Hand-over after my visit to an integrator who fits out fresh-water pools and ponds for science centres.

They want a robotic fish that swims by beating its tail. Each one goes to a different site, where they screw on their own side fins, add sensors and load their own behaviour. They expect to take 20 a year.

What they need:

- **Size and mass:** at most 600 mm long, 140 mm wide and 220 mm high with the tail straight, everything fixed included, and 5 kg. One person lifts it out from the pool's edge.
- **Swimming:** at least two tail beats a second. It must swim and steer at the surface before any side fins are fitted.
- **Side fins:** one driven output on each flank. Their fin hubs take the common 5.9 mm, 25-tooth spline and an M3 screw. They want 90 degrees each way, 0.5 N m continuous, and 90 degrees in half a second.
- **Water:** fresh, to 1.5 m, IP68.
- **Running time:** one hour on a charge.
- **Payload:** 0.3 kg of sensors inside. They must be able to bring the fish level again on site.
- **Faults:** if power or signal is lost, or water gets in, the tail stops and the fish floats up by itself.
- **Daily use:** charging and switching off from outside, with the hull closed. Their 24 V, 1 A adapters have 5.5 x 2.1 mm plugs with 14 mm grips.
- **Access:** they reach the electronics with hand tools, without disturbing the tail drive.
- **Handling:** people grab it by the tail. Allow 50 N sideways at the tail fin's root and 20 N on one half of the fin's blade. It also gets set down hard on stone, keel first, from 50 mm.

**Design reasoning**

**What the pool asks of the fish**

At 1.5 m the water presses with 1000 x 9.81 x 1.5 = 14.7 kPa, so I design and test for 0.2 bar. The fish must weigh slightly less than the water it displaces. Any sensor therefore has to replace ballast.

**Shape and dry space**

1. **A deep oval body, 120 x 180 mm.** A round hull at the 140 mm width limit has 154 cm² of section against 170 cm² here, and its keel lies 20 mm higher. The deep belly takes steel ballast low down, which keeps the fish upright.

2. **Dry in front, flooded behind.** A dry tail would need a flexible skin that holds 14.7 kPa, or 1.5 N on every square centimetre. Soft silicone 1.5 mm thick would be pushed in between its ribs. The tail therefore floods through 6 mm and 4 mm holes at crown and keel, and the hull's only moving seal is on one 10 mm shaft.

3. **The whole head pulls off.** A hatch in the back would need a seal that follows a double curve, and would open one side only. The head slides off an oval spigot with a 3 mm O-ring squeezed to 2.35 mm, or 22%. Two M4 screws at crown and keel, outside the seal, hold it. Gas at 0.2 bar pushes with π x 54 x 73.5 x 0.02 = 249 N, or 125 N a screw. A lip round the rim stops the flanks from spreading off the O-ring.

4. **The bulkhead goes in from astern.** Water then presses it onto its flange. Six M3 screws from the dry side hold it against gas, and a relief valve opens at 0.2 bar.

**Beating the tail**

5. **A motor-driven crank, not a servo at the joint.** A pin at 8 mm throw runs in a slotted slide 25 mm behind the body hinge, so the swing is asin(8/25) = 18.7 degrees each way, with no stops needed. I estimate 0.5 N m at the crank at full speed, still to be tested. That is 0.5 / 0.008 x 0.025 = 1.6 N m at the tail in mid stroke. Even if all of it fell with the square of speed, two beats a second would still ask about 0.9 N m, above the 0.6 N m steady of a standard servo.

6. **The motor** is a 36 mm planetary unit giving 0.75 N m at about 160 rpm on the 11.1 V battery (170 rpm on 12 V), or 2.7 beats a second. At mid stroke the tail gets 0.75 / 0.008 x 0.025 = 2.3 N m. An encoder and a Hall switch let the crank rock over part of a turn, which keeps the beat to one side and steers.

7. **One hardened 420 stainless piece for shaft, wheel and pin.** It steps from 8 to 10 to 12 mm toward the tail, so the flat passes the seal's lip untouched and the seal's track passes the wet bearing untouched. A 50 N grab at the fin's root, 171 mm behind the hinge, puts 50 x 171 / 25 = 342 N on the pin. Its root sees 342 x 8 / 33 = 83 MPa. In mid stroke the grab asks 2.7 N m of the crank, so the motor gives way.

8. **Aluminium 6061-T6 from motor to water.** Bracket, seal housing and pivot frame touch in a row, so they also carry the motor's heat out.

9. **The fin trails on a sprung hinge.** Two elastic bands centre it and the stalk stops it at 18 degrees. It needs no motor and no cable across the body hinge.

10. **Round ribs under the skin.** The first stays 25 mm clear of the skin's clamp ring at full swing, so a finger pressed into the skin isn't trapped.

**Outputs for the buyer's fins**

11. **Waterproof servos in wet pockets.** Servos inside the dry hull would each need a shaft seal and an extended spline. In a pocket only the lead passes the wall, potted into a bush with a static O-ring. The spline's tip stands 4 mm proud of the flank. Plug, bush and servo come out as one.

**Weight that can be moved**

12. **Five steel bars under a sheet-metal deck.** Each weighs 0.22 kg. They slide 20 mm, which moves the fish's centre of mass by 1.1 x 20 / 4.3 = 5 mm. A fixed weight in the nose brings level trim within that travel. Foam in the tail cone, 190 cm³ at 19 g, carries the tail.

13. **The bars rest on a rubber pad on a solid bed in the belly.** A hard landing goes into the keel, and the deck bends only as far as the pad gives.

**How the pieces are made, at 20 a year**

- Hull shells, tail cone and stalk: printed resin, walls mostly 3 to 3.5 mm, or 2 mm where foam backs them, painted. The two main shells are printed on their axis, and their O-ring faces are milled.
- Skin ring, tail support, servo bridges, fin clamp and board tray: sintered PA12.
- Bulkhead and slide: milled acetal.
- Drive and hinge pieces: turned or milled, with ground journals on the shaft.
- Frame and ballast carrier: 2.5 mm aluminium 5052, laser-cut and folded.
- Skin: moulded silicone with a bead at each lip.
- Fin: 3 mm acrylic, laser-cut.

**Bought parts**

- Gear motor, servos, bearings, shaft seal, O-rings, relief valve and pressure sensor.
- Battery, 11.1 V and 2.2 Ah.
- Charging socket, a latching reed switch that turns the fish off when a magnet is swiped over its back, and two leak probes.

**Cables**

- Every lead ends in a keyed plug on one board; only the two servos share a size, and the two leak probes, which may be swapped.
- The head's three leads unplug with the head drawn 50 mm forward.

**Assembly and service**

1. Build bulkhead, shaft, seal, motor, slide and arms on the bench, and turn the crank by hand.
2. Push this unit into the rear hull from astern and tighten six screws.
3. Fit skin ring, tail support, skin, tail cone, stalk and fin.
4. Press in the lead bushes, then fit servos and bridges.
5. Fit the chassis with ballast, battery and board, and plug in.
6. Slide on the head with the charging port open. Tighten seam screws, then flank screws.
7. Test under 0.2 bar of vacuum through the port, close its cap, then float and trim.

The skin changes from astern, with the dry hull closed.

**Check against the brief**

| Target | Verdict |
|---|---|
| 600 x 140 x 220 mm | Met with the tail straight: 541 x 120 x 190.5 mm, over fin and port cap; in full swing the fin's tips reach about 92 mm to each side |
| 5 kg | Met by estimate once the tail has drained: 4.3 kg; it leaves the water heavier, and that mass, with the tail full, must still be worked out against the 5 kg |
| Two beats a second | To be tested in water; the motor's rating gives 2.7 |
| Steers without side fins | To be tested |
| Fin outputs | Met: 5.9 mm, 25-tooth spline with M3 thread; 0.6 N m steady against 0.5; 90 degrees each way; even if its 330 degrees/s is the unloaded speed, 330 x (1 - 0.5 / 1.8) = 238 is left at 0.5 N m, against 180 |
| 1.5 m, IP68 | To be tested: each hull at 0.2 bar, and the bought servos at depth |
| One hour | Missed with busy side fins; to be tested without: 2.2 Ah / 2 A = 1.1 h for the tail motor alone |
| 0.3 kg of sensors, level again | Not met yet: taking out two bars (0.43 kg) and putting 0.13 kg back keeps the mass, but room, trim and sockets are open |
| Buyer's own behaviour | Not met yet: no way to load it is shown |
| Floats up after a fault | Missed once about 50 cm³ has leaked in, else to be tested: the estimated margin is only about 50 g; a stop on lost signal isn't shown yet, and the controller needs one that the buyer's own behaviour can't override |
| Charging and switching off closed | Met: socket under a cap, 14.9 mm clear through the cap's thread for the 14 mm grip; magnet switch |
| Access | Met: port cap, two seam screws and two flank screws, drive untouched |
| 50 N and 20 N on the tail | To be tested; the crank pin is at 83 MPa |
| 50 mm drop | To be tested |

**Weak spots, and what must change**

- About 50 cm³ of leaked water uses up the float margin, so head and rear hull each have a leak probe low in the belly, and the controller stops the tail as soon as either is wet. With the rear one alone, a sill would keep the head's first 20 cm³ or so from being noticed. Ballast must also come out, until the fish floats with all the water that can enter before it is lifted out; the amount has to be worked out and tested, upright and level, with and without sensors, and diving then asks more of the side fins.
- Busy side fins shorten the hour. At 0.5 N m and 180 degrees/s the two take 2 x 0.5 x 3.14 / 11.1 = 0.28 A before losses, and the tail leaves 0.2 A, so the battery must grow; its size follows from the measured current, and it costs room on the deck and its added weight in ballast.
- The fish dives only once side fins are fitted.
- Two removed bars free just 55 cm³, which is little for bulky sensors. At 300 / 55 = 5.5 g/cm³ no usual sensor is dense enough, so a bay must be set aside elsewhere in the dry hull, and its place worked out with the trim. The board has no free socket for these sensors, and no way to load the buyer's behaviour is shown; it must get sockets for both.
- Two air holes lead from the port into the hull, so the port must be dried before its cap comes off.
- The tail needs time to fill before trimming.

The model that follows still has the old ballast and battery, and neither the sensor bay nor the added sockets. I hold back its release for all four, because each decides something the buyer asked for.

design.py (build123d, millimetres) builds the pieces and their assembly, and ends with product, the parts list, where each made piece names the folder of its shop programs. Its other words: bodies: what moves as one, the first standing still; joins: how the copies of a body hold; joints: a tree, each at 0 in the pose drawn; holds_by: the pair that keeps a setting, or hand, or load; stops: copies that meet at the end of a range; loops: pins that close a linkage; springs: their two ends; cables: drawn only; order: each copy with the way it comes from, and how far; show: about six seconds of the product at work; comes_out: pulls right out; along: threaded on before the wire is fixed; flexes: a piece that bends as the hinge; yearly: how many are made in a year; spec: the ratings, loads, sizes and flows of such a product; drives: what moves each axis; tools: tool points with their payload; balances: it walks, flies, swims or balances. Part 1 of 3:

FILE: design.py
"""Robotic fish: a dry teardrop hull, a flooded tail beaten by an eccentric, a sprung fin and two flank servos."""

import math

from build123d import *


# Hull frame: x to starboard, y up from the centre line, z aft from the nose. A name in _S is a station on z.

# Outer form
HALF_DEPTH = 90
HALF_WIDTH = 60
DEEPEST_S = 165
NOSE_SEAM_S, HULL_SEAM_S, SKIN_S, CONE_S, STALK_S = 73, 192, 291, 371, 439
STEP_S, STEP_HALF_DEPTH, STEP_RAMP = 396, 50, 3
RUN_POWER = 1.8  # fullness of the run from the deepest section to the step
# Tail sections: station, half width, top, bottom
CONE_ROWS = [(STEP_S + STEP_RAMP, 32, 45, -47), (STALK_S, 23, 38, -31)]
STALK_ROWS = [CONE_ROWS[-1], (449, 19.5, 31.5, -26.5), (459, 15.5, 25, -21.5), (469, 12, 19, -17), (479, 9.7, 15.5, -14),
              (488, 8.7, 14, -13), (497, 7.5, 13.5, -12.5), (506, 3.5, 12.5, -12)]
WALL, TAIL_WALL, FLOAT_WALL = 3.5, 3, 2  # the last is backed by foam
PRINT_PLAY, LEAD_IN, BREAK = 0.2, 0.8, 0.3

# Hull joints and their O-rings. The glands are milled, and squeeze soft, greased rings by a fifth
NOSE_SPIGOT, NOSE_SPIGOT_WALL = 8, 2.8
HULL_SPIGOT, HULL_SPIGOT_WALL, SOCKET_BLEND = 10, 5.5, 4
HULL_SOCKET = (54, 73.5)  # half width and depth of the main seal's bore; it leaves a thick land at crown and keel for the seam screws
HULL_CORD, HULL_GLAND, HULL_GROOVE = 3, 2.35, 4
CORD, GLAND, GROOVE, SEAL_PLAY = 2.5, 2, 3.3, 0.1
RAMP_L, RAMP_ANGLE = 2.5, 18
RAMP_RISE = RAMP_L * math.tan(math.radians(RAMP_ANGLE))
HULL_GROOVE_S = HULL_SEAM_S - 7
SMALL_CORD, SMALL_GLAND, SMALL_GROOVE = 1.5, 1.15, 2
KEY_W, KEY_L = 16, 6  # a key at the crown, which meets the ballast's bed if the head is upside down

# The front hull's rim bottoms in a channel of the rear hull, whose outer lip keeps the flanks from spreading off the O-ring
RIM, RIM_L, SEAM_GAP = (57, 86.6), 4, 0.3
RIM_S = HULL_SEAM_S + RIM_L
# A sunk screw at the crown and one at the keel draw the rim home; both lie wholly outside the seal
SEAM_SCREW_Y, SEAM_SLANT, SEAM_SEAT, SEAM_RECESS_W, SEAM_RECESS_L, SEAM_INSERT_SINK = 81.5, 15, 7, 9.6, 32, 0.9

# Notches at the seams, one in each flank: height of the middle, length, and depth under the surface
NOTCHES, NOTCH_W = {NOSE_SEAM_S: (18, 22, 1), HULL_SEAM_S: (24, 22, 3), SKIN_S: (22, 12, 1), CONE_S: (15, 12, 1)}, 1.5

# Fasteners
CLEAR = {3: 3.4, 4: 4.5, 5: 5.5, 8: 8.2}
BONDED_D, INSERT_PLAY = {3: 4.6, 4: 6}, 0.2  # resin doesn't melt, so its inserts are grooved ones, set in epoxy
INSERT_LENGTH = {3: 6, 4: 8}

# Flank servos: standard size, 40.4 x 20 case, ear holes on 49.5 x 10, 25-tooth spline
SERVO_S, SERVO_Y = 233, -23
SERVO_LEDGE_X = 43.5  # a horn on the spline swings clear of the flank
SERVO_L, SERVO_W, SERVO_EARS, SERVO_EAR_T = 40.4, 20, 54.5, 2.5
SERVO_UP, SERVO_DOWN, SERVO_AXIS = 10, 26.7, 10.1
SERVO_HOLES, SERVO_HOLE_D = (49.5, 10), 4.4
SERVO_COLLAR_D, SERVO_COLLAR_H = 13, 1.6
SPLINE_D, SPLINE_H, SPLINE_TEETH = 5.9, 3.8, 25
SERVO_MID_S = SERVO_S + SERVO_L / 2 - SERVO_AXIS
SERVO_FRONT_S = SERVO_S - SERVO_AXIS
SERVO_LEAD_X = SERVO_LEDGE_X - SERVO_DOWN + 4
POCKET_PLAY, POCKET_WALL = 0.3, 3
POCKET_X = SERVO_LEDGE_X - SERVO_DOWN - POCKET_PLAY
BRIDGE_T, BRIDGE_ARCH_H = 7, 14  # the front ear stands on a bridge over the lead
FRONT_SCREWS, REAR_SCREWS = ([(SERVO_Y + j * SERVO_HOLES[1] / 2, SERVO_MID_S + i * SERVO_HOLES[0] / 2) for j in (-1, 1)] for i in (-1, 1))

# Each servo's lead is potted into a bush on the bench; plug, bush and servo come out through the pocket as one
# The bush is pressed into the pocket's front wall, in sight, while the servo lies aside on 100 of lead; that loop then lies in a trough under the pocket
LEAD_X, LEAD_Y, LEAD_BORE, LEAD_WALL = 26, -25, 12, 6
LEAD_BUSH_L, LEAD_FLANGE_D, LEAD_FLANGE_T, LEAD_WAY_D, LEAD_RING_D = 14, 14.5, 1.5, 4, 9.5
LEAD_FLAT = 6.3  # a flat on the flange lies against a ledge, so that the lead is never twisted
LEAD_SHIM = (12, 18, 0.5)  # DIN 988, under the circlip; 0.2 to 0.8 thick, chosen to suit the wall as printed
LEAD_GROOVE_Z, LEAD_GRIP = -2, LEAD_WALL + LEAD_SHIM[2]
TROUGH_W, TROUGH_Y, TROUGH_END_S, LEAD_BEND_R = 19, -50, 241, 4
POTTING_D, POTTING_L = 7, 12.5
CIRCLIP_T, CIRCLIP_GROOVE_D, CIRCLIP_GROOVE_W = 1, 11.5, 1.1  # DIN 471 12 x 1
CIRCLIP_B, CIRCLIP_LUG, CIRCLIP_GAP, CIRCLIP_HOLE_D = 1.8, 3.3, 3.3, 1.7

# Flank screws in their dimples. Each tightens on a bonded seal and a steel bush, and its tip stands in a slot of the ballast carrier, which it keeps from lifting or rolling.
DIMPLE_S, DIMPLE_Y, DIMPLE_D = 131, -36, 13
DIMPLE_FLOOR_X, DIMPLE_BOSS_D = 48, 19
FLANK_BUSH_D, FLANK_BUSH_L, FLANK_FLANGE_D, FLANK_FLANGE_T = 9, 6.5, 12, 2
FLANK_SEAL, FLANK_SEAL_WEB, FLANK_SEAL_LIP = (5.7, 9, 1), 7.4, 0.15

# Charging port on the back
PORT_S, BOSS_D, BOSS_FOOT_D, BOSS_TOP = 171, 30, 39, 95
KNOB_D, KNOB_H, TOMMY_D = 12, 5.5, 3
CAP_D, CAP_T, CAP_THREAD, CAP_STUB, CAP_NECK_D, CAP_NECK = 24, 2.5, 16, 8, 14.7, 2  # M16 x 1
CAP_RING_D, CAP_PILOT_D, CAP_PILOT_L = 17, 16.8, 1  # the pilot keeps the O-ring off the thread's mouth
BUSH_D, BUSH_L, BUSH_FLANGE, BUSH_SEAT_D = 20, 13.5, 3, 21
BUSH_THREAD_L, BUSH_BORE_D, JACK_DEPTH, JACK_THREAD = 9.5, 15, 11, 8  # the grip of a 5.5 x 2.1 plug, up to 14.5 across, goes down the bore
BUSH_AIR_D, BUSH_AIR_DEPTH = 1.5, 10  # two air holes lead past the socket into the hull, for the vacuum test and as the head goes on or off
BUSH_TOP, TOMMY_Z = BOSS_TOP - CAP_T, CAP_T + 2.5

# Bulkhead
BULKHEAD_S, BULKHEAD_T, BULKHEAD_STEP = 276, 21, 4
WET_S = BULKHEAD_S + BULKHEAD_T
PLUG_INSET, PLUG_GROOVE_Z = 5.5, 4
FLANGE_T, FLANGE_OPENING, BULKHEAD_BOLTS = 8, (33, 58), (38, 63)
BOLT_TURNS, DRIVER_WAY_D = (0, 66, 114, 180, 246, 294), 9  # a long driver reaches each screw, past the servos' housings or through a web
BULKHEAD_SCREWS = [(round(BULKHEAD_BOLTS[0] * math.cos(math.radians(t))), round(BULKHEAD_BOLTS[1] * math.sin(math.radians(t)))) for t in BOLT_TURNS]
THREAD_DEPTH, SHORT_THREAD = {3: 9.5, 4: 11.5}, 8
SENSOR_Y, VALVE_Y, SENSOR_THREAD, SENSOR_SEAT_D = 52, -52, 10, 14.2  # pressure sensor and relief valve have the same M10 seat

# Tail drive
DRIVE_Y = 8
MOTOR_S, MOTOR_D, GEARBOX_L, CAN_L, ENCODER_L = 244, 36, 33, 57, 14
MOTOR_PILOT_D, MOTOR_PCD, MOTOR_SHAFT_L, MOTOR_SOCKET_X = 22, 28, 20, 7
MOTOR_END_S = MOTOR_S - GEARBOX_L - CAN_L - ENCODER_L
BRACKET_D, BRACKET_BORE, BRACKET_FLOOR, BRACKET_L = 40, 34, 4, BULKHEAD_S - MOTOR_S
BRACKET_FLANGE_D, BRACKET_FLANGE_T, BRACKET_PCD, BRACKET_PILOT_D, BRACKET_PILOT_L = 55, 5, 48, 38, 2
BRACKET_END = BRACKET_L + BRACKET_PILOT_L - 0.2
BRACKET_FLOAT = 0.3  # the rigid coupling centres the motor within this play, before the bracket's screws are tightened
KEY_HOLE_D, SPOT_D, SPOT_Y = 4.5, 10, 19.3
# The shaft steps up toward the tail: its flat passes the seal's lip untouched, and the lip's track passes the wet bearing untouched.
SHAFT_D, TRACK_D, SHAFT_FLAT, SHAFT_FLAT_L, SHAFT_S, SLIP, SHAFT_RAMP = 8, 10, 1, 10, 265.5, 0.03, 20
DRY_BEARING, WET_BEARING, HINGE_BEARING = (8, 24, 8), (12, 24, 6), (6, 13, 5)
DRY_SEAT_D, WET_SEAT_D, HINGE_SEAT_D = DRY_BEARING[1] - 0.015, WET_BEARING[1] - 0.015, HINGE_BEARING[1] - 0.01
K5, M6, SEAL_OVERSIZE = 0.005, 0.01, 0.15  # oversize of journals, of pins and of the seal's rubber jacket
DRY_BEARING_S = BULKHEAD_S + BRACKET_PILOT_L
SEAL_D, SEAL_W, SEAL_DEPTH, SHAFT_WAY_D = 22, 7, 7.5, 14
SEAL_FLOOR_S = DRY_BEARING_S + DRY_BEARING[2] + SEAL_DEPTH
# The seal housing also leads the motor's heat from the bracket to the pivot frame, which lies in the water.
HOUSING_D, HOUSING_FLANGE_T, HOUSING_L, HOUSING_GROOVE_Z = 30, 5, 28, 12
HOUSING_SEAT_D, HOUSING_LEAD_IN = BRACKET_FLANGE_D + 0.4, 0.6
COUPLING_D, COUPLING_L, COUPLING_SCREWS, LIP_D, LIP_L = 20, 28, (7, 21), 10.6, 1
COUPLING_S = DRY_BEARING_S - COUPLING_L
INDEX_S = COUPLING_S + COUPLING_SCREWS[0]
MAGNET_D, MAGNET_T, MAGNET_DEPTH, HALL_GAP, HALL_L = 4, 2, 2.3, 1, 20
WHEEL_D, WHEEL_T, SHOULDER_D, THROW, ROOT_R, CENTRE_D = 28, 8, 15, 8, 0.5, 2.5
ROLLER_D, ROLLER_BORE, ROLLER_L, ROLLER_FLOAT = 10, 7, 12, (-0.2, 2)
RUN, PRESS = 0.05, 0.02
CRANK_PIN_D, CRANK_PIN_L, CRANK_THREAD = ROLLER_BORE - RUN, ROLLER_L + ROLLER_FLOAT[1] - ROLLER_FLOAT[0], 8.5
WASHER = (4.3, 9, 0.8)

# Body hinge
HINGE_S, SLIDE_ARM = 307, 25
SWING = math.degrees(math.asin(THROW / SLIDE_ARM))
PIVOT_W, PIVOT_H, PIVOT_L, PIVOT_BASE_W, PIVOT_BASE_T, PIVOT_WAY_D = 28, 48, 18, 50, 6, 21
PIVOT_SCREWS = [(i * 20, j * 17) for i in (-1, 1) for j in (-1, 1)]
PIVOT_DOWELS, DOWEL_D, DOWEL_DEPTH = [(-20, 7), (20, 7)], 4, 6
PIVOT_CORNER_R = 4
WHEEL_S = WET_S + PIVOT_L + LIP_L
WET_BEARING_S = WET_S + PIVOT_L - WET_BEARING[2]
SHAFT_L = WHEEL_S + WHEEL_T - SHAFT_S
HINGE_SHANK_L, HINGE_COLLAR_D, HINGE_COLLAR_T = 8, 8, 1.5
ARM_Y = PIVOT_H / 2 + HINGE_COLLAR_T
ARM_T, ARM_NOSE_R, ARM_L, ARM_GROOVE, ARM_WAY_D = 6, 9, 51, 1, 11.5
SLIDE_W, SLIDE_T, SLOT_L, SLOT_W, TRUNNION_D, TRUNNION_L = 19, 12, 29, ROLLER_D + 0.1, 5, 12
TRUNNION_SEAT, KNOCK_OUT_D = 4.5, 2.5  # blind seats in the arms keep the pins from walking out
SLIDE_H, TRUNNION_BORE, TRUNNION_DEPTH = 2 * ARM_Y - 0.4, TRUNNION_D + 0.1, TRUNNION_L - TRUNNION_SEAT + 0.3
POST_S, POST_W, POST_T, POST_SCREW_X, POST_SCREW_Y = 343, 25, 12, 7.5, 14
POST_H, POST_THREAD = 2 * (ARM_Y + ARM_GROOVE), 9

# Skin and its support
SKIN_T, FRONT_GAP, LIP_GAP, LIP_SQUEEZE = 1.5, 1.2, 2.5, 0.6
FRONT_BEAD, REAR_BEAD = (3, 4), (2.3, 2)  # width, and height from the hull's end or over the lip
SKIN_MOUTH = BULKHEAD_STEP - PRINT_PLAY
RING_T, RING_SLOT, RING_WAY_D = 5, (26, 127), 6.2
RING_SCREWS = [(i * x, y) for x, y in ((16.5, 36), (22, -24)) for i in (-1, 1)]
RIB_D, RIB_TURN, STRINGER_D = 5, 89, 6
RIBS = ((335, 347), (350, 356))  # stations at crown and flank: swept back, the first stays 25 clear of the skin ring at full swing
VENT_S, VENT_D, STALK_VENT_S, STALK_VENT_D = 306, 6, 443, 4  # air leaves at the crown and water at the keel
PLATE_S, PAD, PAD_PILOT, CONE_FLOOR = 363, (31, 50), 1.5, 3.5
PAD_S = CONE_S + PAD_PILOT
CONE_SCREWS, SCREW_WAY_D, TUBE_WALL = [(-12, 4), (12, 4)], 8, 2
FLOAT_TAPER_S, FLOAT_END_S = 417, 425
STALK_SPIGOT, STALK_SCREW_S, STALK_SCREW_SEAT = 12, 432.5, 3.4

# Fin and its hinge
FIN_T, FIN_SLOT = 3, 3.2
FIN_FRONT_S, FIN_BACK_S = 485, 516
FIN_CORNER, FIN_TIP = (513, 47), (541, 46)  # station, half span
FIN_HINGE_S, FIN_SWING, FIN_PIN_D, FIN_PIN_L, FIN_PIN_PLAY = 478, 18, 3, 28, 0.02
KNUCKLE_R, KNUCKLE_GAP, KNUCKLE_RELIEF, FORK_H, TONGUE_H = 8.5, 0.5, 4, 13, 11
FIN_BUSH = (4.5, 5, 7.5, 0.75)  # outside, length, flange and its thickness
TILLER_L, TILLER_W, TILLER_H, HORN_D, STOP_WALL_S = 15, 4, 5, 3.5, 467
ANCHOR_S, BAND_Y, BAND_CORD, HORN_HEAD_D, HORN_HEAD_T = 435, 3.5, 1.5, 5.5, 1
FIN_ROOT_S, FIN_NOTCH, FIN_SCREW_S, FIN_SCREW_Y, FIN_SCREW_X, FIN_INSERT_L = 490, 14.5, 495, 4.5, 5.5, 3

# Inner frame, ballast, battery and tray
FRAME_T, FRAME_BEND_R, FRAME_CORNER_R, DECK_Y, DECK_HALF = 2.5, 2.5, 3, -22.5, 35.5
DECK_TOP = DECK_Y + FRAME_T
FRAME_X = DECK_HALF + FRAME_BEND_R + FRAME_T
DECK_NOSE_S, DECK_NOSE_HALF, DECK_WIDE_S, DECK_END_S, FRAME_END_S = 26, 19, 62, 195, 203
EAR_ROOT_S = FRAME_END_S - FRAME_BEND_R - FRAME_T
CHEEK_S, CHEEK_LOW, CHEEK_TOP_S = 84, -8, 190  # upright sides, unbroken from the first ballast bar to the ears that are screwed to webs in the rear hull
EAR_X, EAR_H, EAR_HOLE_D, EAR_DOWEL_X, EAR_DOWEL_HOLE, WEB_T = 17, 42, 5, 28, (5.2, 4.2), 12
EAR_TOP, MOTOR_ROOM_D, LEAD_S = DRIVE_Y + EAR_H / 2, MOTOR_D + 7, FRAME_END_S + LEAD_WALL
EAR_SCREWS = [(i * 23, DRIVE_Y + j * 14.5) for i in (1, -1) for j in (-1, 1)]
BALLAST_S, BALLAST_COUNT, BALLAST_T, BALLAST_H, BALLAST_W, BALLAST_MITRE = 90, 5, 15, 40, 68, 28
BALLAST_X, BALLAST_THREAD, TRIM = 23, 10, (-6, 14)  # bars and carrier slide so far forward and aft under the deck
BALLAST_STATIONS = [BALLAST_S + (k + 0.5) * BALLAST_T for k in range(BALLAST_COUNT)]
BALLAST_L, BALLAST_Y, TRIM_SLOT_S = BALLAST_COUNT * BALLAST_T, DECK_Y - FRAME_T, (BALLAST_STATIONS[0] + TRIM[0], BALLAST_STATIONS[-1] + TRIM[1])
SKIRT_S, SKIRT_Y, PIN_SLOT_W = (108, 146), -44, 6
# The bars rest on a rubber pad on a bed in the belly, so that a hard landing goes straight into the keel; the pad is shimmed with tape until it touches
KEEL_PAD, KEEL_PAD_S, KEEL_PAD_SKIVE, BED_W = (30, 3, 88), 85, 60, 32
BED_Y = BALLAST_Y - BALLAST_H - KEEL_PAD[1]
# A length of the same bar, bonded into a seat in the nose's belly, levels the fish with the ballast within its travel
NOSE_WEIGHT_L, NOSE_WEIGHT_S, NOSE_WEIGHT_Y, NOSE_WEIGHT_SLANT, SEAT_WALL, SEAT_DEPTH = 30, 47, -50, 30, 2, 4
BATTERY, BATTERY_S, STRAP_W, STRAP_T, STRAP_S = (34, 27, 76), 60, 20, 1.2, 60
LEG_X, LEG_STATIONS, LEG_D, TRAY_Y, TRAY_T, TRAY_RAIL = 31, (77, 189), 8, 28, 3, 10
REED_S, REED_Y, REED = 135, 82, (6, 6, 24)
EYE_S, EYE_Y, EYE, EYE_WALL = 110, 70, (12, 5.5, 3), 2  # the leads of charging socket and reed switch are knotted behind this eye; knots undrawn
CLIP_X, CLIP_S, MOTOR_LEAD_D = -15, 66, 4
PROBE_S, PROBE_Y, PROBE = 237, -79, (12, 2, 24)
FRONT_PROBE = ((BED_W + PROBE[1]) / 2, -74.5, 162)  # upright on the starboard side of the keel pad's bed; the port side spills over to it at about 4 cm3

# Control board: X forward and Y to port from its middle
BOARD, BOARD_CORNER_R, BOARD_S, BOARD_Y = (96, 64, 1.6), 3, 131, 35
BOARD_HOLES = [(i * 44, j * 28) for i in (-1, 1) for j in (-1, 1)]
SOCKETS = {  # series, ways, X, Y, turn; only the two servos share a size, and the two leak probes
    "battery": ("VH", 3, 4, -24, 0), "motor": ("XH", 6, 0, 26, 0),
    "right servo": ("XH", 3, -42, -17.8, 90), "index": ("PH", 3, -42, -6.6, 90), "pressure": ("GH", 4, -42, 5.8, -90), "left servo": ("XH", 3, -42, 18.2, 90),
    "charge": ("XH", 2, -33, -9, 90), "reed": ("PH", 2, -33, 1, 90), "leak": ("ZH", 2, -33, 11, 90),
    "front leak": ("ZH", 2, -33, -19, 0)}
JST = {  # pitch, end wall, width, height, mated height
    "VH": (3.96, 1.95, 8.5, 10.9, 16.5), "XH": (2.5, 2.45, 5.75, 7, 9.8), "PH": (2, 1.95, 4.5, 6, 8), "ZH": (1.5, 1.5, 3.5, 4.5, 5.6),
    "GH": (1.25, 2.25, 4.25, 4.2, 7.3)}  # its four-way plug, 7.5 over the corners, passes the pressure sensor's M10 thread
PIN_ROW = 0.53  # the pins stand this far off a socket's middle
AERIAL_AT, AERIAL_D, AERIAL_L = (42, 0), 5, 22

HULL = Plane((0, 0, HALF_DEPTH), x_dir=(0, -1, 0), z_dir=(-1, 0, 0)).location
AFT, FORE, UP, DOWN = Rot(0, 0, 0), Rot(0, 180, 0), Rot(-90, 0, 0), Rot(90, 0, 0)
OUT = {1: Rot(0, 90, 0), -1: Rot(0, 90, 0) * Rot(180, 0, 0)}
UPRIGHT = {1: UP, -1: DOWN}
SIDES = (1, -1)
SEAM_SCREWS = {side: Pos(0, side * SEAM_SCREW_Y, RIM_S) * Rot(-side * SEAM_SLANT, 0, 0) for side in SIDES}  # on the rim's end, z toward the head
NOSE_SEAT = Pos(0, NOSE_WEIGHT_Y, NOSE_WEIGHT_S) * Rot(NOSE_WEIGHT_SLANT, 0, 0) * UP
BASE = (Align.CENTER, Align.CENTER, Align.MIN)
TOP = (Align.CENTER, Align.CENTER, Align.MAX)


def section(s, wall=0):
    """Half width and half depth at a station, that far under the surface: an ellipsoid ahead, a power curve behind."""
    if s < DEEPEST_S:
        share = math.sqrt(1 - ((DEEPEST_S - s) / (DEEPEST_S - wall)) ** 2)
        return (HALF_WIDTH - wall) * share, (HALF_DEPTH - wall) * share
    depth = HALF_DEPTH - (HALF_DEPTH - STEP_HALF_DEPTH) * ((s - DEEPEST_S) / (STEP_S - DEEPEST_S)) ** RUN_POWER
    return depth * HALF_WIDTH / HALF_DEPTH - wall, depth - wall


def oval(s, size, inset=0, mid=0):
    """An elliptical face across the hull."""
    plane = Plane((0, mid, s), x_dir=(0, -1, 0), z_dir=(0, 0, 1))
    return Face(Wire(Edge.make_ellipse(size[1] - inset, size[0] - inset, plane)))


def ovals(start, end, wall=0, steps=6):
    return [oval(s, section(s, wall)) for s in (start + (end - start) * k / steps for k in range(steps + 1))]


def dome(end, wall=0, steps=12):
    tip = wall + 0.02
    return [oval(s, section(s, wall)) for s in (tip + (end - tip) * (k / steps) ** 2 for k in range(steps + 1))]


def tail_oval(row, inset=0, s=None):
    station, half, top, bottom = row
    return oval(station if s is None else s, (half, (top - bottom) / 2), inset, (top + bottom) / 2)


def turned(points):
    """The half section of a round piece, from (diameter, z) corners."""
    return Face(Wire.make_polygon([(d / 2, 0, z) for d, z in points]))


def block(xs, ys, zs):
    return Solid.make_box(abs(xs[1] - xs[0]), abs(ys[1] - ys[0]), abs(zs[1] - zs[0]), Plane((min(xs), min(ys), min(zs))))


def about(middle, size):
    return middle - size / 2, middle + size / 2


def ramped(size, start, mouth):
    """Sections of an oval bore whose mouth leads an O-ring in."""
    return [oval(start, size), oval(mouth - RAMP_L, size), oval(mouth, size, -RAMP_RISE)]


def circle_of(pcd, start, count=4):
    turns = [math.radians(start + k * 360 / count) for k in range(count)]
    return [(round(pcd / 2 * math.cos(t), 3), round(pcd / 2 * math.sin(t), 3)) for t in turns]


NOSE_SOCKET = section(NOSE_SEAM_S, WALL)
PLUG_SOCKET = section(SKIN_S, PLUG_INSET)
STALK_ENDS = {1: CONE_ROWS[-1][2] - TAIL_WALL, -1: CONE_ROWS[-1][3] + TAIL_WALL}


# Hull shells

def seam_notches(seam, way):
    """The two notches of a seam, in the piece that lies aft (1) or ahead (-1) of it."""
    y, length, depth = NOTCHES[seam]
    start = min(seam, seam + way * NOTCH_W)
    with BuildPart() as notches:
        add(block(about(0, 2 * HALF_WIDTH), about(y, length), (start, start + NOTCH_W)))
        extrude(oval(start, section(seam + way * NOTCH_W, depth)), NOTCH_W, mode=Mode.SUBTRACT)
    return notches.part


def make_nose():
    notches = seam_notches(NOSE_SEAM_S, -1)
    pocket = NOSE_WEIGHT_L + 2 * PRINT_PLAY, BALLAST_H + 2 * PRINT_PLAY
    with BuildPart() as room:
        loft(dome(NOSE_SEAM_S - WALL, WALL))
        with Locations(NOSE_SEAT * Pos(0, 0, SEAT_DEPTH)):
            Box(pocket[0] + 2 * SEAT_WALL, pocket[1] + 2 * SEAT_WALL, BALLAST_H, align=TOP, mode=Mode.SUBTRACT)
        with Locations(NOSE_SEAT):
            Box(*pocket, BALLAST_T, align=BASE)
    with BuildPart() as nose:
        loft(dome(NOSE_SEAM_S))
        add(notches, mode=Mode.SUBTRACT)
        tip = NOSE_SEAM_S + NOSE_SPIGOT
        loft([oval(NOSE_SEAM_S - 1, NOSE_SOCKET, PRINT_PLAY), oval(tip - LEAD_IN, NOSE_SOCKET, PRINT_PLAY), oval(tip, NOSE_SOCKET, LEAD_IN)], ruled=True)
        add(room.part, mode=Mode.SUBTRACT)
        extrude(oval(NOSE_SEAM_S - WALL - 1, NOSE_SOCKET, NOSE_SPIGOT_WALL), NOSE_SPIGOT + 2 * WALL, mode=Mode.SUBTRACT)
    return nose.part


def make_front_hull():
    socket_s, boss_x = HULL_SEAM_S - HULL_SPIGOT - 1, DIMPLE_FLOOR_X - FLANK_BUSH_L
    blend_s = socket_s - SOCKET_BLEND
    with BuildPart() as room:
        loft(ovals(NOSE_SEAM_S + NOSE_SPIGOT + 1, blend_s, WALL))
        for side in SIDES:  # bosses behind the dimples, coned to lead the frame in
            with Locations(Pos(side * boss_x, DIMPLE_Y, DIMPLE_S) * OUT[side]):
                Cone(DIMPLE_D / 2, DIMPLE_BOSS_D / 2, 2, align=BASE, mode=Mode.SUBTRACT)
                with Locations((0, 0, 2)):
                    Cylinder(DIMPLE_BOSS_D / 2, HALF_WIDTH / 2, align=BASE, mode=Mode.SUBTRACT)
        add(block(about(0, REED[0] + 4), (REED_Y, HALF_DEPTH), about(REED_S, REED[2] + 2)), mode=Mode.SUBTRACT)
        add(block(about(0, EYE[0] + 2 * EYE_WALL), (EYE_Y - EYE[1] / 2 - EYE_WALL, HALF_DEPTH), about(EYE_S, EYE[2])), mode=Mode.SUBTRACT)
        add(block(about(0, EYE[0]), about(EYE_Y, EYE[1]), about(EYE_S, EYE[2])))
    with BuildPart() as bed:
        loft(ovals(KEEL_PAD_S - 1, socket_s - 1, WALL / 2))
        add(block(about(0, BED_W), (-HALF_DEPTH, BED_Y), (NOSE_SEAM_S, HULL_SEAM_S)), mode=Mode.INTERSECT)
    with BuildPart() as hull:
        loft(ovals(NOSE_SEAM_S, HULL_SEAM_S, steps=8))
        loft([oval(HULL_SEAM_S, RIM), oval(RIM_S - 0.5, RIM), oval(RIM_S, RIM, 0.5)], ruled=True)
        with Locations(Pos(0, BOSS_TOP, PORT_S) * UP):
            Cone(BOSS_FOOT_D / 2, BOSS_D / 2, 11, align=TOP, rotation=(0, 0, 90))
        add(room.part, mode=Mode.SUBTRACT)
        extrude(oval(NOSE_SEAM_S, NOSE_SOCKET), NOSE_SPIGOT + 2, mode=Mode.SUBTRACT)
        loft([oval(blend_s, section(blend_s, WALL + PRINT_PLAY)), *ramped(HULL_SOCKET, socket_s, RIM_S)], ruled=True, mode=Mode.SUBTRACT)
        add(bed.part)
        with Locations(*[place * Pos(0, 0, SEAM_INSERT_SINK) for place in SEAM_SCREWS.values()]):
            Cylinder((BONDED_D[4] + INSERT_PLAY) / 2, 2 * SEAM_INSERT_SINK + INSERT_LENGTH[4] + 1, align=TOP, mode=Mode.SUBTRACT)
        with Locations(Pos(0, BOSS_TOP, PORT_S) * UP):
            CounterBoreHole((BUSH_D + PRINT_PLAY) / 2, CAP_D / 2 + PRINT_PLAY, CAP_T + BUSH_FLANGE, BOSS_TOP - HULL_SOCKET[1] + 2)
        for side in SIDES:
            with Locations(Pos(side * DIMPLE_FLOOR_X, DIMPLE_Y, DIMPLE_S) * OUT[side]):
                Cone((FLANK_FLANGE_D + PRINT_PLAY) / 2, DIMPLE_D / 2 + 1, 10, align=BASE, mode=Mode.SUBTRACT)
                Cylinder((FLANK_FLANGE_D + PRINT_PLAY) / 2, FLANK_FLANGE_T, align=TOP, mode=Mode.SUBTRACT)
                Cylinder((FLANK_BUSH_D + PRINT_PLAY) / 2, FLANK_BUSH_L, align=TOP, mode=Mode.SUBTRACT)
    return hull.part


def make_rear_hull():
    pocket_y = about(SERVO_Y, SERVO_W + 2 * POCKET_PLAY)
    case_z = about(SERVO_MID_S, SERVO_L + 2 * POCKET_PLAY)
    ears_z = about(SERVO_MID_S, SERVO_EARS + 4 * POCKET_PLAY)
    housing_x, housing_y = POCKET_X - POCKET_WALL, about(SERVO_Y, SERVO_W + 2 * (POCKET_PLAY + POCKET_WALL))
    insert_depth = INSERT_LENGTH[3] + 2
    spigot_s, flange_s = HULL_SEAM_S - HULL_SPIGOT, BULKHEAD_S - FLANGE_T
    notches = [seam_notches(HULL_SEAM_S, 1), seam_notches(SKIN_S, -1)]
    with BuildPart() as webs:  # they carry the inner frame, clear of the motor
        for side in SIDES:
            add(block((side * EAR_X, side * HALF_WIDTH), (SERVO_Y, EAR_TOP), (FRAME_END_S, FRAME_END_S + WEB_T)))
        with Locations((0, DRIVE_Y, FRAME_END_S)):
            Cylinder(MOTOR_ROOM_D / 2, WEB_T, align=BASE, mode=Mode.SUBTRACT)
        with Locations(*[(side * BULKHEAD_BOLTS[0], 0, FRAME_END_S) for side in SIDES]):
            Cylinder(DRIVER_WAY_D / 2, WEB_T, align=BASE, mode=Mode.SUBTRACT)
    with BuildPart() as room:
        loft(ovals(FRAME_END_S, flange_s, WALL))
        add(webs.part, mode=Mode.SUBTRACT)
        with Locations(*SEAM_SCREWS.values()):  # walls round the seam screws' recesses
            Cylinder(SEAM_RECESS_W / 2 + WALL, SEAM_SEAT + 2 * SEAM_RECESS_L, align=BASE, mode=Mode.SUBTRACT)
        for side in SIDES:  # blind housings for the servos, their leads and their rear ears
            add(block((side * housing_x, side * HALF_WIDTH), housing_y, (FRAME_END_S, case_z[1] + POCKET_WALL)), mode=Mode.SUBTRACT)
            add(block((side * housing_x, side * HALF_WIDTH), (TROUGH_Y - POCKET_WALL, SERVO_Y), (FRAME_END_S, TROUGH_END_S + POCKET_WALL)), mode=Mode.SUBTRACT)
            add(block((side * (SERVO_LEDGE_X - insert_depth - POCKET_WALL), side * HALF_WIDTH), housing_y, (case_z[1], BULKHEAD_S)), mode=Mode.SUBTRACT)
        add(block(about(0, 2 * housing_x), pocket_y, about(FRONT_SCREWS[0][1], 10)), mode=Mode.SUBTRACT)  # beam for the inserts under the bridges
        add(block(about(0, PROBE[0] + 4), (-HALF_DEPTH, PROBE_Y), about(PROBE_S, PROBE[2] + 2)), mode=Mode.SUBTRACT)
    with BuildPart() as key:
        extrude(oval(spigot_s - KEY_L, HULL_SOCKET, LEAD_IN + PRINT_PLAY), KEY_L)
        add(block(about(0, KEY_W), (0, HALF_DEPTH), (spigot_s - KEY_L, spigot_s)), mode=Mode.INTERSECT)
    with BuildPart() as hull:
        loft(ovals(HULL_SEAM_S + SEAM_GAP, SKIN_S, steps=8))
        add(notches, mode=Mode.SUBTRACT)
        # Channel for the front hull's rim, and the spigot with its O-ring groove
        extrude(oval(HULL_SEAM_S, RIM, -SEAL_PLAY), RIM_L, mode=Mode.SUBTRACT)
        loft([oval(spigot_s, HULL_SOCKET, LEAD_IN), oval(spigot_s + LEAD_IN, HULL_SOCKET, SEAL_PLAY), oval(HULL_GROOVE_S, HULL_SOCKET, SEAL_PLAY)], ruled=True)
        extrude(oval(HULL_GROOVE_S, HULL_SOCKET, HULL_GLAND), HULL_GROOVE)
        extrude(oval(HULL_GROOVE_S + HULL_GROOVE, HULL_SOCKET, SEAL_PLAY), RIM_S - HULL_GROOVE_S - HULL_GROOVE)
        add(key.part)
        add(room.part, mode=Mode.SUBTRACT)
        extrude(oval(spigot_s - KEY_L, HULL_SOCKET, HULL_SPIGOT_WALL), FRAME_END_S - spigot_s + KEY_L, mode=Mode.SUBTRACT)
        for side, place in SEAM_SCREWS.items():
            with BuildSketch(Plane(place).offset(SEAM_SEAT)):
                with Locations((0, side * SEAM_RECESS_W / 2)):
                    SlotCenterToCenter(SEAM_RECESS_W, SEAM_RECESS_W, rotation=90)
            extrude(amount=SEAM_RECESS_L, mode=Mode.SUBTRACT)
            with Locations(place * Pos(0, 0, SEAM_SEAT)):
                Hole(CLEAR[4] / 2, SEAM_SEAT + 1)
        # Seat of the bulkhead
        loft(ramped(PLUG_SOCKET, BULKHEAD_S, SKIN_S), ruled=True, mode=Mode.SUBTRACT)
        extrude(oval(flange_s, FLANGE_OPENING), FLANGE_T, mode=Mode.SUBTRACT)
        with Locations(*[(x, y, flange_s) for x, y in BULKHEAD_SCREWS]):
            Cylinder(CLEAR[3] / 2, FLANGE_T, align=BASE, mode=Mode.SUBTRACT)
        for side in SIDES:
            # Wet pocket, the lead's trough under it, and the bore of the lead bush
            add(block((side * POCKET_X, side * SERVO_LEDGE_X), pocket_y, (LEAD_S, case_z[1])), mode=Mode.SUBTRACT)
            add(block((side * SERVO_LEDGE_X, side * (HALF_WIDTH + 1)), pocket_y, ears_z), mode=Mode.SUBTRACT)
            add(block((side * POCKET_X, side * (POCKET_X + TROUGH_W)), (TROUGH_Y, SERVO_Y), (LEAD_S, TROUGH_END_S)), mode=Mode.SUBTRACT)
            add(block((side * POCKET_X, side * (LEAD_X - LEAD_FLAT - PRINT_PLAY)), about(LEAD_Y, LEAD_BORE), (LEAD_S, LEAD_S + LEAD_FLANGE_T)))
            with Locations((side * LEAD_X, LEAD_Y, LEAD_S)):
                Cylinder(LEAD_BORE / 2, LEAD_WALL, align=TOP, mode=Mode.SUBTRACT)
                Cone(LEAD_BORE / 2, LEAD_BORE / 2 + 0.4, 1.2, align=TOP, mode=Mode.SUBTRACT)
            with Locations(*[Pos(side * x, y, s) * OUT[side] for x, row in ((POCKET_X, FRONT_SCREWS), (SERVO_LEDGE_X, REAR_SCREWS)) for y, s in row]):
                Cylinder((BONDED_D[3] + INSERT_PLAY) / 2, insert_depth, align=TOP, mode=Mode.SUBTRACT)
            with Locations((side * EAR_DOWEL_X, DRIVE_Y, FRAME_END_S)):
                Cylinder((DOWEL_D + SEAL_PLAY) / 2, DOWEL_DEPTH, align=BASE, mode=Mode.SUBTRACT)
        with Locations(*[(x, y, FRAME_END_S) for x, y in EAR_SCREWS]):
            Cylinder((BONDED_D[4] + INSERT_PLAY) / 2, INSERT_LENGTH[4] + 2, align=BASE, mode=Mode.SUBTRACT)
    return hull.part


def make_bulkhead():
    """Dry face on z = 0."""
    step_z = SKIN_S - BULKHEAD_S
    with BuildPart() as bulkhead:
        loft([oval(0, PLUG_SOCKET, SEAL_PLAY + 0.5), oval(0.5, PLUG_SOCKET, SEAL_PLAY), oval(PLUG_GROOVE_Z, PLUG_SOCKET, SEAL_PLAY)], ruled=True)
        extrude(oval(PLUG_GROOVE_Z, PLUG_SOCKET, GLAND), GROOVE)
        extrude(oval(PLUG_GROOVE_Z + GROOVE, PLUG_SOCKET, SEAL_PLAY), step_z - PLUG_GROOVE_Z - GROOVE)
        # Pilot of the skin ring
        loft([oval(step_z, PLUG_SOCKET, BULKHEAD_STEP), oval(BULKHEAD_T - 0.5, PLUG_SOCKET, BULKHEAD_STEP), oval(BULKHEAD_T, PLUG_SOCKET, BULKHEAD_STEP + 0.5)], ruled=True)
        # Seat of the seal housing, with a 30 degree lead-in for its O-ring
        bore = turned([(0, 0), (HOUSING_SEAT_D, 0), (HOUSING_SEAT_D, HOUSING_FLANGE_T), (HOUSING_D + 2 * HOUSING_LEAD_IN, HOUSING_FLANGE_T),
                       (HOUSING_D, HOUSING_FLANGE_T + HOUSING_LEAD_IN / math.tan(math.radians(30))), (HOUSING_D, BULKHEAD_T), (0, BULKHEAD_T)])
        revolve(Pos(0, DRIVE_Y) * bore, Axis((0, DRIVE_Y, 0), (0, 0, 1)), mode=Mode.SUBTRACT)
        with Locations(*BULKHEAD_SCREWS):
            Cylinder(3 / 2, THREAD_DEPTH[3], align=BASE, mode=Mode.SUBTRACT)
        with Locations(*[(x, DRIVE_Y + y, HOUSING_FLANGE_T) for x, y in circle_of(BRACKET_PCD, 0)]):
            Cylinder(3 / 2, SHORT_THREAD, align=BASE, mode=Mode.SUBTRACT)
        with Locations((0, DRIVE_Y, BULKHEAD_T)):
            with Locations(*PIVOT_SCREWS):
                Hole(4 / 2, THREAD_DEPTH[4])
            with Locations(*PIVOT_DOWELS):
                Hole(DOWEL_D / 2, DOWEL_DEPTH + 0.5)
        with Locations(*[(x, y, BULKHEAD_T) for x, y in RING_SCREWS]):
            Hole(3 / 2, SHORT_THREAD)
        with Locations((0, SENSOR_Y, BULKHEAD_T), (0, VALVE_Y, BULKHEAD_T)):
            CounterBoreHole(SENSOR_THREAD / 2, SENSOR_SEAT_D / 2, SMALL_GLAND)
    return bulkhead.part


def make_flank_bush():
    """Sealing face on z = 0; it is tapped M5 through."""
    with BuildPart() as bush:
        revolve(turned([(5, 0), (FLANK_FLANGE_D, 0), (FLANK_FLANGE_D, -FLANK_FLANGE_T), (FLANK_BUSH_D, -FLANK_FLANGE_T), (FLANK_BUSH_D, 0.5 - FLANK_BUSH_L),
                        (FLANK_BUSH_D - 1, -FLANK_BUSH_L), (5, -FLANK_BUSH_L)]), Axis.Z)
    return bush.part


def make_lead_bush():
    """The flange bears on z = 0, on the wet side; the cup opens that way too."""
    body, floor, tip, cup = LEAD_BORE - SEAL_PLAY, LEAD_BORE - 2 * SMALL_GLAND, LEAD_FLANGE_T - LEAD_BUSH_L, LEAD_FLANGE_T - POTTING_L
    ring, clip = (LEAD_GROOVE_Z, LEAD_GROOVE_Z - SMALL_GROOVE), (-LEAD_GRIP, -LEAD_GRIP - CIRCLIP_GROOVE_W)
    with BuildPart() as bush:
        revolve(turned([(POTTING_D, LEAD_FLANGE_T), (LEAD_FLANGE_D, LEAD_FLANGE_T), (LEAD_FLANGE_D, 0), (body, 0),
                        (body, ring[0]), (floor, ring[0]), (floor, ring[1]), (body, ring[1]),
                        (body, clip[0]), (CIRCLIP_GROOVE_D, clip[0]), (CIRCLIP_GROOVE_D, clip[1]), (body, clip[1]),
                        (body, tip + 1.5), (body - 1.6, tip), (LEAD_WAY_D, tip), (LEAD_WAY_D, cup), (POTTING_D, cup)]), Axis.Z)
        add(block((-LEAD_FLANGE_D, -LEAD_FLAT), about(0, LEAD_FLANGE_D), (0, LEAD_FLANGE_T)), mode=Mode.SUBTRACT)
    return bush.part


def make_servo_bridge():
    """It lies as the servo does: under the front ear, whose underside is z = 0, and down to the pocket's floor."""
    height, screw_x = SERVO_LEDGE_X - POCKET_X, SERVO_S - FRONT_SCREWS[0][1]
    with BuildPart() as bridge:
        with BuildSketch():
            with Locations((SERVO_AXIS + POCKET_PLAY + BRIDGE_T / 2, 0)):
                RectangleRounded(BRIDGE_T, SERVO_W, 1)
            with Locations(*[(screw_x, j * SERVO_HOLES[1] / 2) for j in SIDES]):
                Circle(CLEAR[3] / 2, mode=Mode.SUBTRACT)
        extrude(amount=-height)
        add(block((0, SERVO_L), about(0, SERVO_HOLES[1]), (-height, BRIDGE_ARCH_H - height)), mode=Mode.SUBTRACT)
    return bridge.part


def make_port_bush():
    """Mouth on z = 0. It takes the M16 x 1 cap above; the charging socket passes its floor and has a nut below."""
    with BuildPart() as bush:
        revolve(turned([(BUSH_SEAT_D, 0), (CAP_D, 0), (CAP_D, -BUSH_FLANGE), (BUSH_D, -BUSH_FLANGE), (BUSH_D, 0.5 - BUSH_L), (BUSH_D - 1, -BUSH_L),
                        (CLEAR[8], -BUSH_L), (CLEAR[8], -JACK_DEPTH), (BUSH_BORE_D, -JACK_DEPTH), (BUSH_BORE_D, -BUSH_THREAD_L),
                        (CAP_THREAD, -BUSH_THREAD_L), (CAP_THREAD, -SMALL_GLAND), (BUSH_SEAT_D, -SMALL_GLAND)]), Axis.Z)
        with Locations(*[Pos(0, 0, -BUSH_AIR_DEPTH) * OUT[side] for side in SIDES]):
            Cylinder(BUSH_AIR_D / 2, BUSH_D, align=BASE, mode=Mode.SUBTRACT)
    return bush.part


def make_port_cap():
    """Sealing face on z = 0; a pin through the knob turns it."""
    top, neck_z = CAP_T + KNOB_H, -CAP_PILOT_L - CAP_NECK
    with BuildPart() as cap:
        revolve(turned([(0, top), (KNOB_D - 1, top), (KNOB_D, top - 0.5), (KNOB_D, CAP_T), (CAP_D, CAP_T), (CAP_D, 0), (CAP_PILOT_D, 0), (CAP_PILOT_D, -CAP_PILOT_L),
                        (CAP_NECK_D, -CAP_PILOT_L), (CAP_NECK_D, neck_z), (CAP_THREAD, neck_z), (CAP_THREAD, 0.7 - CAP_STUB), (CAP_THREAD - 1.4, -CAP_STUB), (0, -CAP_STUB)]), Axis.Z)
        with Locations(Pos(0, 0, TOMMY_Z) * OUT[1]):
            Cylinder(TOMMY_D / 2, KNOB_D, mode=Mode.SUBTRACT)
    return cap.part


# Tail drive

def make_motor_bracket():
    """The motor's face lies on z = 0."""
    flange_z, end = BRACKET_L - BRACKET_FLANGE_T, BRACKET_END
    pilot, bore = BRACKET_PILOT_D - BRACKET_FLOAT, MOTOR_PILOT_D + 0.1
    with BuildPart() as bracket:
        revolve(turned([(bore + 2 * BREAK, 0), (BRACKET_D - 1, 0), (BRACKET_D, 0.5), (BRACKET_D, flange_z), (BRACKET_FLANGE_D, flange_z), (BRACKET_FLANGE_D, BRACKET_L),
                        (pilot, BRACKET_L), (pilot, end - BREAK), (pilot - 2 * BREAK, end), (BRACKET_BORE, end), (BRACKET_BORE, BRACKET_FLOOR),
                        (bore, BRACKET_FLOOR), (bore, BREAK)]), Axis.Z)
        with Locations(*circle_of(MOTOR_PCD, 45)):
            Cylinder(CLEAR[3] / 2, BRACKET_FLOOR, align=BASE, mode=Mode.SUBTRACT)
        with Locations(*[(x, y, flange_z) for x, y in circle_of(BRACKET_PCD, 0)]):
            Cylinder(CLEAR[3] / 2, BRACKET_FLANGE_T, align=BASE, mode=Mode.SUBTRACT)
        for way, d in ((UP, 5), (DOWN, KEY_HOLE_D)):  # thread of the Hall switch, and the key's way to the set screw
            with Locations(Pos(0, 0, INDEX_S - MOTOR_S) * way):
                Cylinder(d / 2, BRACKET_D, align=BASE, mode=Mode.SUBTRACT)
        with Locations(Pos(0, SPOT_Y, INDEX_S - MOTOR_S) * UP):
            Cylinder(SPOT_D / 2, BRACKET_D, align=BASE, mode=Mode.SUBTRACT)
    return bracket.part

def make_seal_housing():
    """Dry face on z = 0. Its nose pilots in the pivot frame, which brings both bearings and the seal into line."""
    body, floor, nose = HOUSING_D - SEAL_PLAY, HOUSING_D - 2 * SMALL_GLAND, PIVOT_WAY_D - SLIP
    groove, shoulder = (HOUSING_GROOVE_Z, HOUSING_GROOVE_Z + SMALL_GROOVE), BULKHEAD_T - BREAK
    seat_z, seal_z = BRACKET_PILOT_L + DRY_BEARING[2], SEAL_FLOOR_S - BULKHEAD_S
    with BuildPart() as housing:
        revolve(turned([(BRACKET_FLANGE_D - 2 * BREAK, 0), (BRACKET_FLANGE_D, BREAK), (BRACKET_FLANGE_D, HOUSING_FLANGE_T), (body, HOUSING_FLANGE_T),
                        (body, groove[0]), (floor, groove[0]), (floor, groove[1]), (body, groove[1]),
                        (body, shoulder - 0.5), (body - 1, shoulder), (nose, shoulder), (nose, HOUSING_L - 0.5), (nose - 1, HOUSING_L),
                        (SHAFT_WAY_D, HOUSING_L), (SHAFT_WAY_D, seal_z), (SEAL_D, seal_z), (SEAL_D, seat_z + BREAK), (SEAL_D + 2 * BREAK, seat_z),
                        (DRY_SEAT_D, seat_z), (DRY_SEAT_D, BRACKET_PILOT_L + BREAK), (DRY_SEAT_D + 2 * BREAK, BRACKET_PILOT_L),
                        (BRACKET_PILOT_D, BRACKET_PILOT_L), (BRACKET_PILOT_D, BREAK), (BRACKET_PILOT_D + 2 * BREAK, 0)]), Axis.Z)
        with Locations(*circle_of(BRACKET_PCD, 0)):
            Cylinder(CLEAR[3] / 2, HOUSING_FLANGE_T, align=BASE, mode=Mode.SUBTRACT)
    return housing.part


def make_coupling():
    """The lip on top bears on the dry bearing's inner ring."""
    d, length = COUPLING_D, COUPLING_L - LIP_L
    with BuildPart() as coupling:
        revolve(turned([(SHAFT_D, BREAK), (SHAFT_D + 2 * BREAK, 0), (d - 1, 0), (d, 0.5), (d, length - 0.5), (d - 1, length), (LIP_D, length),
                        (LIP_D, COUPLING_L), (SHAFT_D + 2 * BREAK, COUPLING_L), (SHAFT_D, COUPLING_L - BREAK)]), Axis.Z)
        with Locations(*[Pos(0, 0, z) * DOWN for z in COUPLING_SCREWS]):
            Cylinder(4 / 2, COUPLING_D, align=BASE, mode=Mode.SUBTRACT)
        with Locations(Pos(0, COUPLING_D / 2 - MAGNET_DEPTH, COUPLING_SCREWS[0]) * UP):
            Cylinder((MAGNET_D + 0.1) / 2, MAGNET_DEPTH, align=BASE, mode=Mode.SUBTRACT)
    return coupling.part


def shaft_rounds():
    """Diameter, start and end of the drive shaft's ground lengths: for the coupling, the dry bearing, the seal and the wet bearing."""
    dry, wet = DRY_BEARING_S - SHAFT_S, WET_BEARING_S - SHAFT_S
    seat_end, rate = dry + DRY_BEARING[2] + 0.5, 2 * math.tan(math.radians(SHAFT_RAMP))
    return [(SHAFT_D - SLIP, 1.5, dry - 0.5), (SHAFT_D + K5, dry - 0.5, seat_end),
            (TRACK_D - SLIP, seat_end + (TRACK_D - SHAFT_D) / rate, wet - (WET_BEARING[0] - TRACK_D) / rate), (WET_BEARING[0] + K5, wet, wet + WET_BEARING[2])]


def make_drive_shaft():
    """Shaft, eccentric wheel and crank pin are cut from one bar; the dry end lies on z = 0."""
    rounds, wheel_z = shaft_rounds(), WHEEL_S - SHAFT_S
    with BuildPart() as shaft:
        revolve(turned([(0, CENTRE_D / 2), (CENTRE_D, 0), (rounds[0][0] - 1.4, 0), *[(d, z) for d, *ends in rounds for z in ends], (SHOULDER_D, wheel_z - LIP_L), (SHOULDER_D, wheel_z),
                        (WHEEL_D - 1, wheel_z), (WHEEL_D, wheel_z + 0.5), (WHEEL_D, SHAFT_L), (0, SHAFT_L)]), Axis.Z)
        add(block(about(0, SHAFT_D), (-SHAFT_D, SHAFT_FLAT - SHAFT_D / 2), (0, SHAFT_FLAT_L)), mode=Mode.SUBTRACT)
        with Locations((0, THROW, SHAFT_L)):
            Cylinder(CRANK_PIN_D / 2, CRANK_PIN_L, align=BASE)
        fillet(shaft.edges(Select.LAST).filter_by(GeomType.CIRCLE).group_by(Axis.Z)[0].sort_by(SortBy.RADIUS)[0], ROOT_R)
        with Locations((0, THROW, SHAFT_L + CRANK_PIN_L)):
            Hole(4 / 2, CRANK_THREAD)
    return shaft.part


def make_roller():
    with BuildPart() as roller:
        Cylinder(ROLLER_D / 2, ROLLER_L, align=BASE)
        chamfer(roller.edges().filter_by(GeomType.CIRCLE), BREAK)
        with Locations(Pos(0, 0, ROLLER_L), FORE):  # the bore's chamfers clear the fillet at the pin's root
            CounterSinkHole(ROLLER_BORE / 2, ROLLER_BORE / 2 + ROOT_R, ROLLER_L, 90)
    return roller.part


def make_slide():
    """It swivels about y."""
    with BuildPart() as slide:
        with BuildSketch():
            RectangleRounded(SLIDE_W, SLIDE_H, 2)
            SlotOverall(SLOT_L, SLOT_W, rotation=90, mode=Mode.SUBTRACT)
        extrude(amount=SLIDE_T / 2, both=True)
        with Locations(*[Pos(0, side * SLIDE_H / 2) * UPRIGHT[side] for side in SIDES]):
            CounterSinkHole(TRUNNION_BORE / 2, TRUNNION_D / 2 + BREAK, TRUNNION_DEPTH, 90)
    return slide.part


def make_pivot_frame():
    """Its base lies on z = 0, the shaft along z."""
    with BuildPart() as frame:
        with BuildSketch():
            RectangleRounded(PIVOT_BASE_W, PIVOT_H, PIVOT_CORNER_R)
            with Locations(*PIVOT_SCREWS):
                Circle(CLEAR[4] / 2, mode=Mode.SUBTRACT)
            with Locations(*PIVOT_DOWELS):
                Circle(DOWEL_D / 2, mode=Mode.SUBTRACT)
        extrude(amount=PIVOT_BASE_T)
        with BuildSketch():
            RectangleRounded(PIVOT_W, PIVOT_H, PIVOT_CORNER_R)
        extrude(amount=PIVOT_L)
        with Locations((0, 0, PIVOT_L)):
            CounterSinkHole(WET_SEAT_D / 2, WET_SEAT_D / 2 + BREAK, WET_BEARING[2], 90)
        with Locations(FORE):
            CounterSinkHole(PIVOT_WAY_D / 2, PIVOT_WAY_D / 2 + BREAK, PIVOT_L, 90)
        with Locations(*[Pos(0, side * PIVOT_H / 2, HINGE_S - WET_S) * UPRIGHT[side] for side in SIDES]):
            CounterSinkHole(HINGE_BEARING[0] / 2, HINGE_BEARING[0] / 2 + BREAK, HINGE_SHANK_L + 0.5, 90)
    return frame.part


def make_hinge_pin():
    """The collar's underside lies on z = 0."""
    shank, journal, top = HINGE_BEARING[0] + PRESS, HINGE_BEARING[0] + K5, HINGE_COLLAR_T + HINGE_BEARING[2]
    with BuildPart() as pin:
        revolve(turned([(0, -HINGE_SHANK_L), (shank - 0.6, -HINGE_SHANK_L), (shank, 0.6 - HINGE_SHANK_L), (shank, 0), (HINGE_COLLAR_D, 0), (HINGE_COLLAR_D, HINGE_COLLAR_T),
                        (journal, HINGE_COLLAR_T), (journal, top - BREAK), (journal - 2 * BREAK, top), (0, top)]), Axis.Z)
    return pin.part


def make_swing_arm():
    """Inner face on z = 0, hinge at the origin, x aft."""
    post_x = POST_S + POST_T / 2 - HINGE_S
    with BuildPart() as arm:
        with BuildSketch() as outline:
            with BuildLine():
                Polyline((0, ARM_NOSE_R), (SLIDE_ARM, ARM_NOSE_R), (POST_S - HINGE_S - 3, POST_W / 2), (ARM_L, POST_W / 2),
                         (ARM_L, -POST_W / 2), (POST_S - HINGE_S - 3, -POST_W / 2), (SLIDE_ARM, -ARM_NOSE_R), (0, -ARM_NOSE_R))
                ThreePointArc((0, -ARM_NOSE_R), (-ARM_NOSE_R, 0), (0, ARM_NOSE_R))
            make_face()
            fillet(outline.vertices().filter_by_position(Axis.X, SLIDE_ARM - 1, POST_S - HINGE_S), 8)
            fillet(outline.vertices().group_by(Axis.X)[-1], 2)
        extrude(amount=-ARM_T)
        add(block(about(post_x, POST_T + RUN), about(0, POST_W + 2), (-ARM_GROOVE, 0)), mode=Mode.SUBTRACT)
        CounterSinkHole(HINGE_SEAT_D / 2, HINGE_SEAT_D / 2 + BREAK, HINGE_BEARING[2], 90)
        Hole(ARM_WAY_D / 2)
        with Locations((SLIDE_ARM, 0)):
            CounterSinkHole(TRUNNION_D / 2, TRUNNION_D / 2 + BREAK, TRUNNION_SEAT, 90)
            CounterBoreHole(KNOCK_OUT_D / 2, TRUNNION_D / 2 - 0.1, TRUNNION_SEAT + 0.5)
        with Locations((post_x, POST_SCREW_X), (post_x, -POST_SCREW_X)):
            Hole(CLEAR[4] / 2)
    return arm.part


def make_arm_post():
    with BuildPart() as post:
        with BuildSketch():
            RectangleRounded(POST_W, POST_H, 1)
            with Locations((0, POST_SCREW_Y), (0, -POST_SCREW_Y)):
                Circle(4 / 2, mode=Mode.SUBTRACT)
        extrude(amount=POST_T)
        with Locations(*[Pos(i * POST_SCREW_X, side * POST_H / 2, POST_T / 2) * UPRIGHT[side] for side in SIDES for i in SIDES]):
            Hole(4 / 2, POST_THREAD)
    return post.part


# Flooded tail

def make_skin_ring():
    """It clamps the skin's front lip to the hull's end, and shuts the bead in; its screws are reached from astern."""
    under, nose_s, back_s = SKIN_T + PRINT_PLAY, SKIN_S + FRONT_GAP, WET_S + RING_T
    rim = [(nose_s, 0.8), (nose_s + 0.8, 0), (back_s - 2, 0), (back_s - 0.6, 0.6), (back_s, 2)]
    with BuildPart() as ring:
        loft([oval(s, section(s, under + more)) for s, more in rim], ruled=True)
        extrude(oval(SKIN_S, PLUG_SOCKET, BULKHEAD_STEP - FRONT_BEAD[0] - 2 * PRINT_PLAY), FRONT_BEAD[1] + PRINT_PLAY, mode=Mode.SUBTRACT)
        extrude(oval(SKIN_S, PLUG_SOCKET, BULKHEAD_STEP - PRINT_PLAY), WET_S - SKIN_S, mode=Mode.SUBTRACT)
        with BuildSketch(Plane.XY.offset(WET_S)):  # ways for the pivot frame, the arms, the sensor and the valve
            with Locations((0, DRIVE_Y)):
                RectangleRounded(PIVOT_BASE_W + 1, PIVOT_H + 1, PIVOT_CORNER_R)
            SlotOverall(RING_SLOT[1], RING_SLOT[0], rotation=90)
            with Locations(*RING_SCREWS):
                Circle(CLEAR[3] / 2)
        extrude(amount=RING_T, mode=Mode.SUBTRACT)
    return ring.part


def under_skin(stations, turn):
    """A point on the middle line of a rib, that many degrees round from the starboard flank."""
    across, up = math.cos(math.radians(turn)), math.sin(math.radians(turn))
    s = stations[0] + (stations[1] - stations[0]) * across ** 2
    width, depth = section(s, SKIN_T + PRINT_PLAY + STRINGER_D / 2)
    return Vector(width * across, depth * up, s)
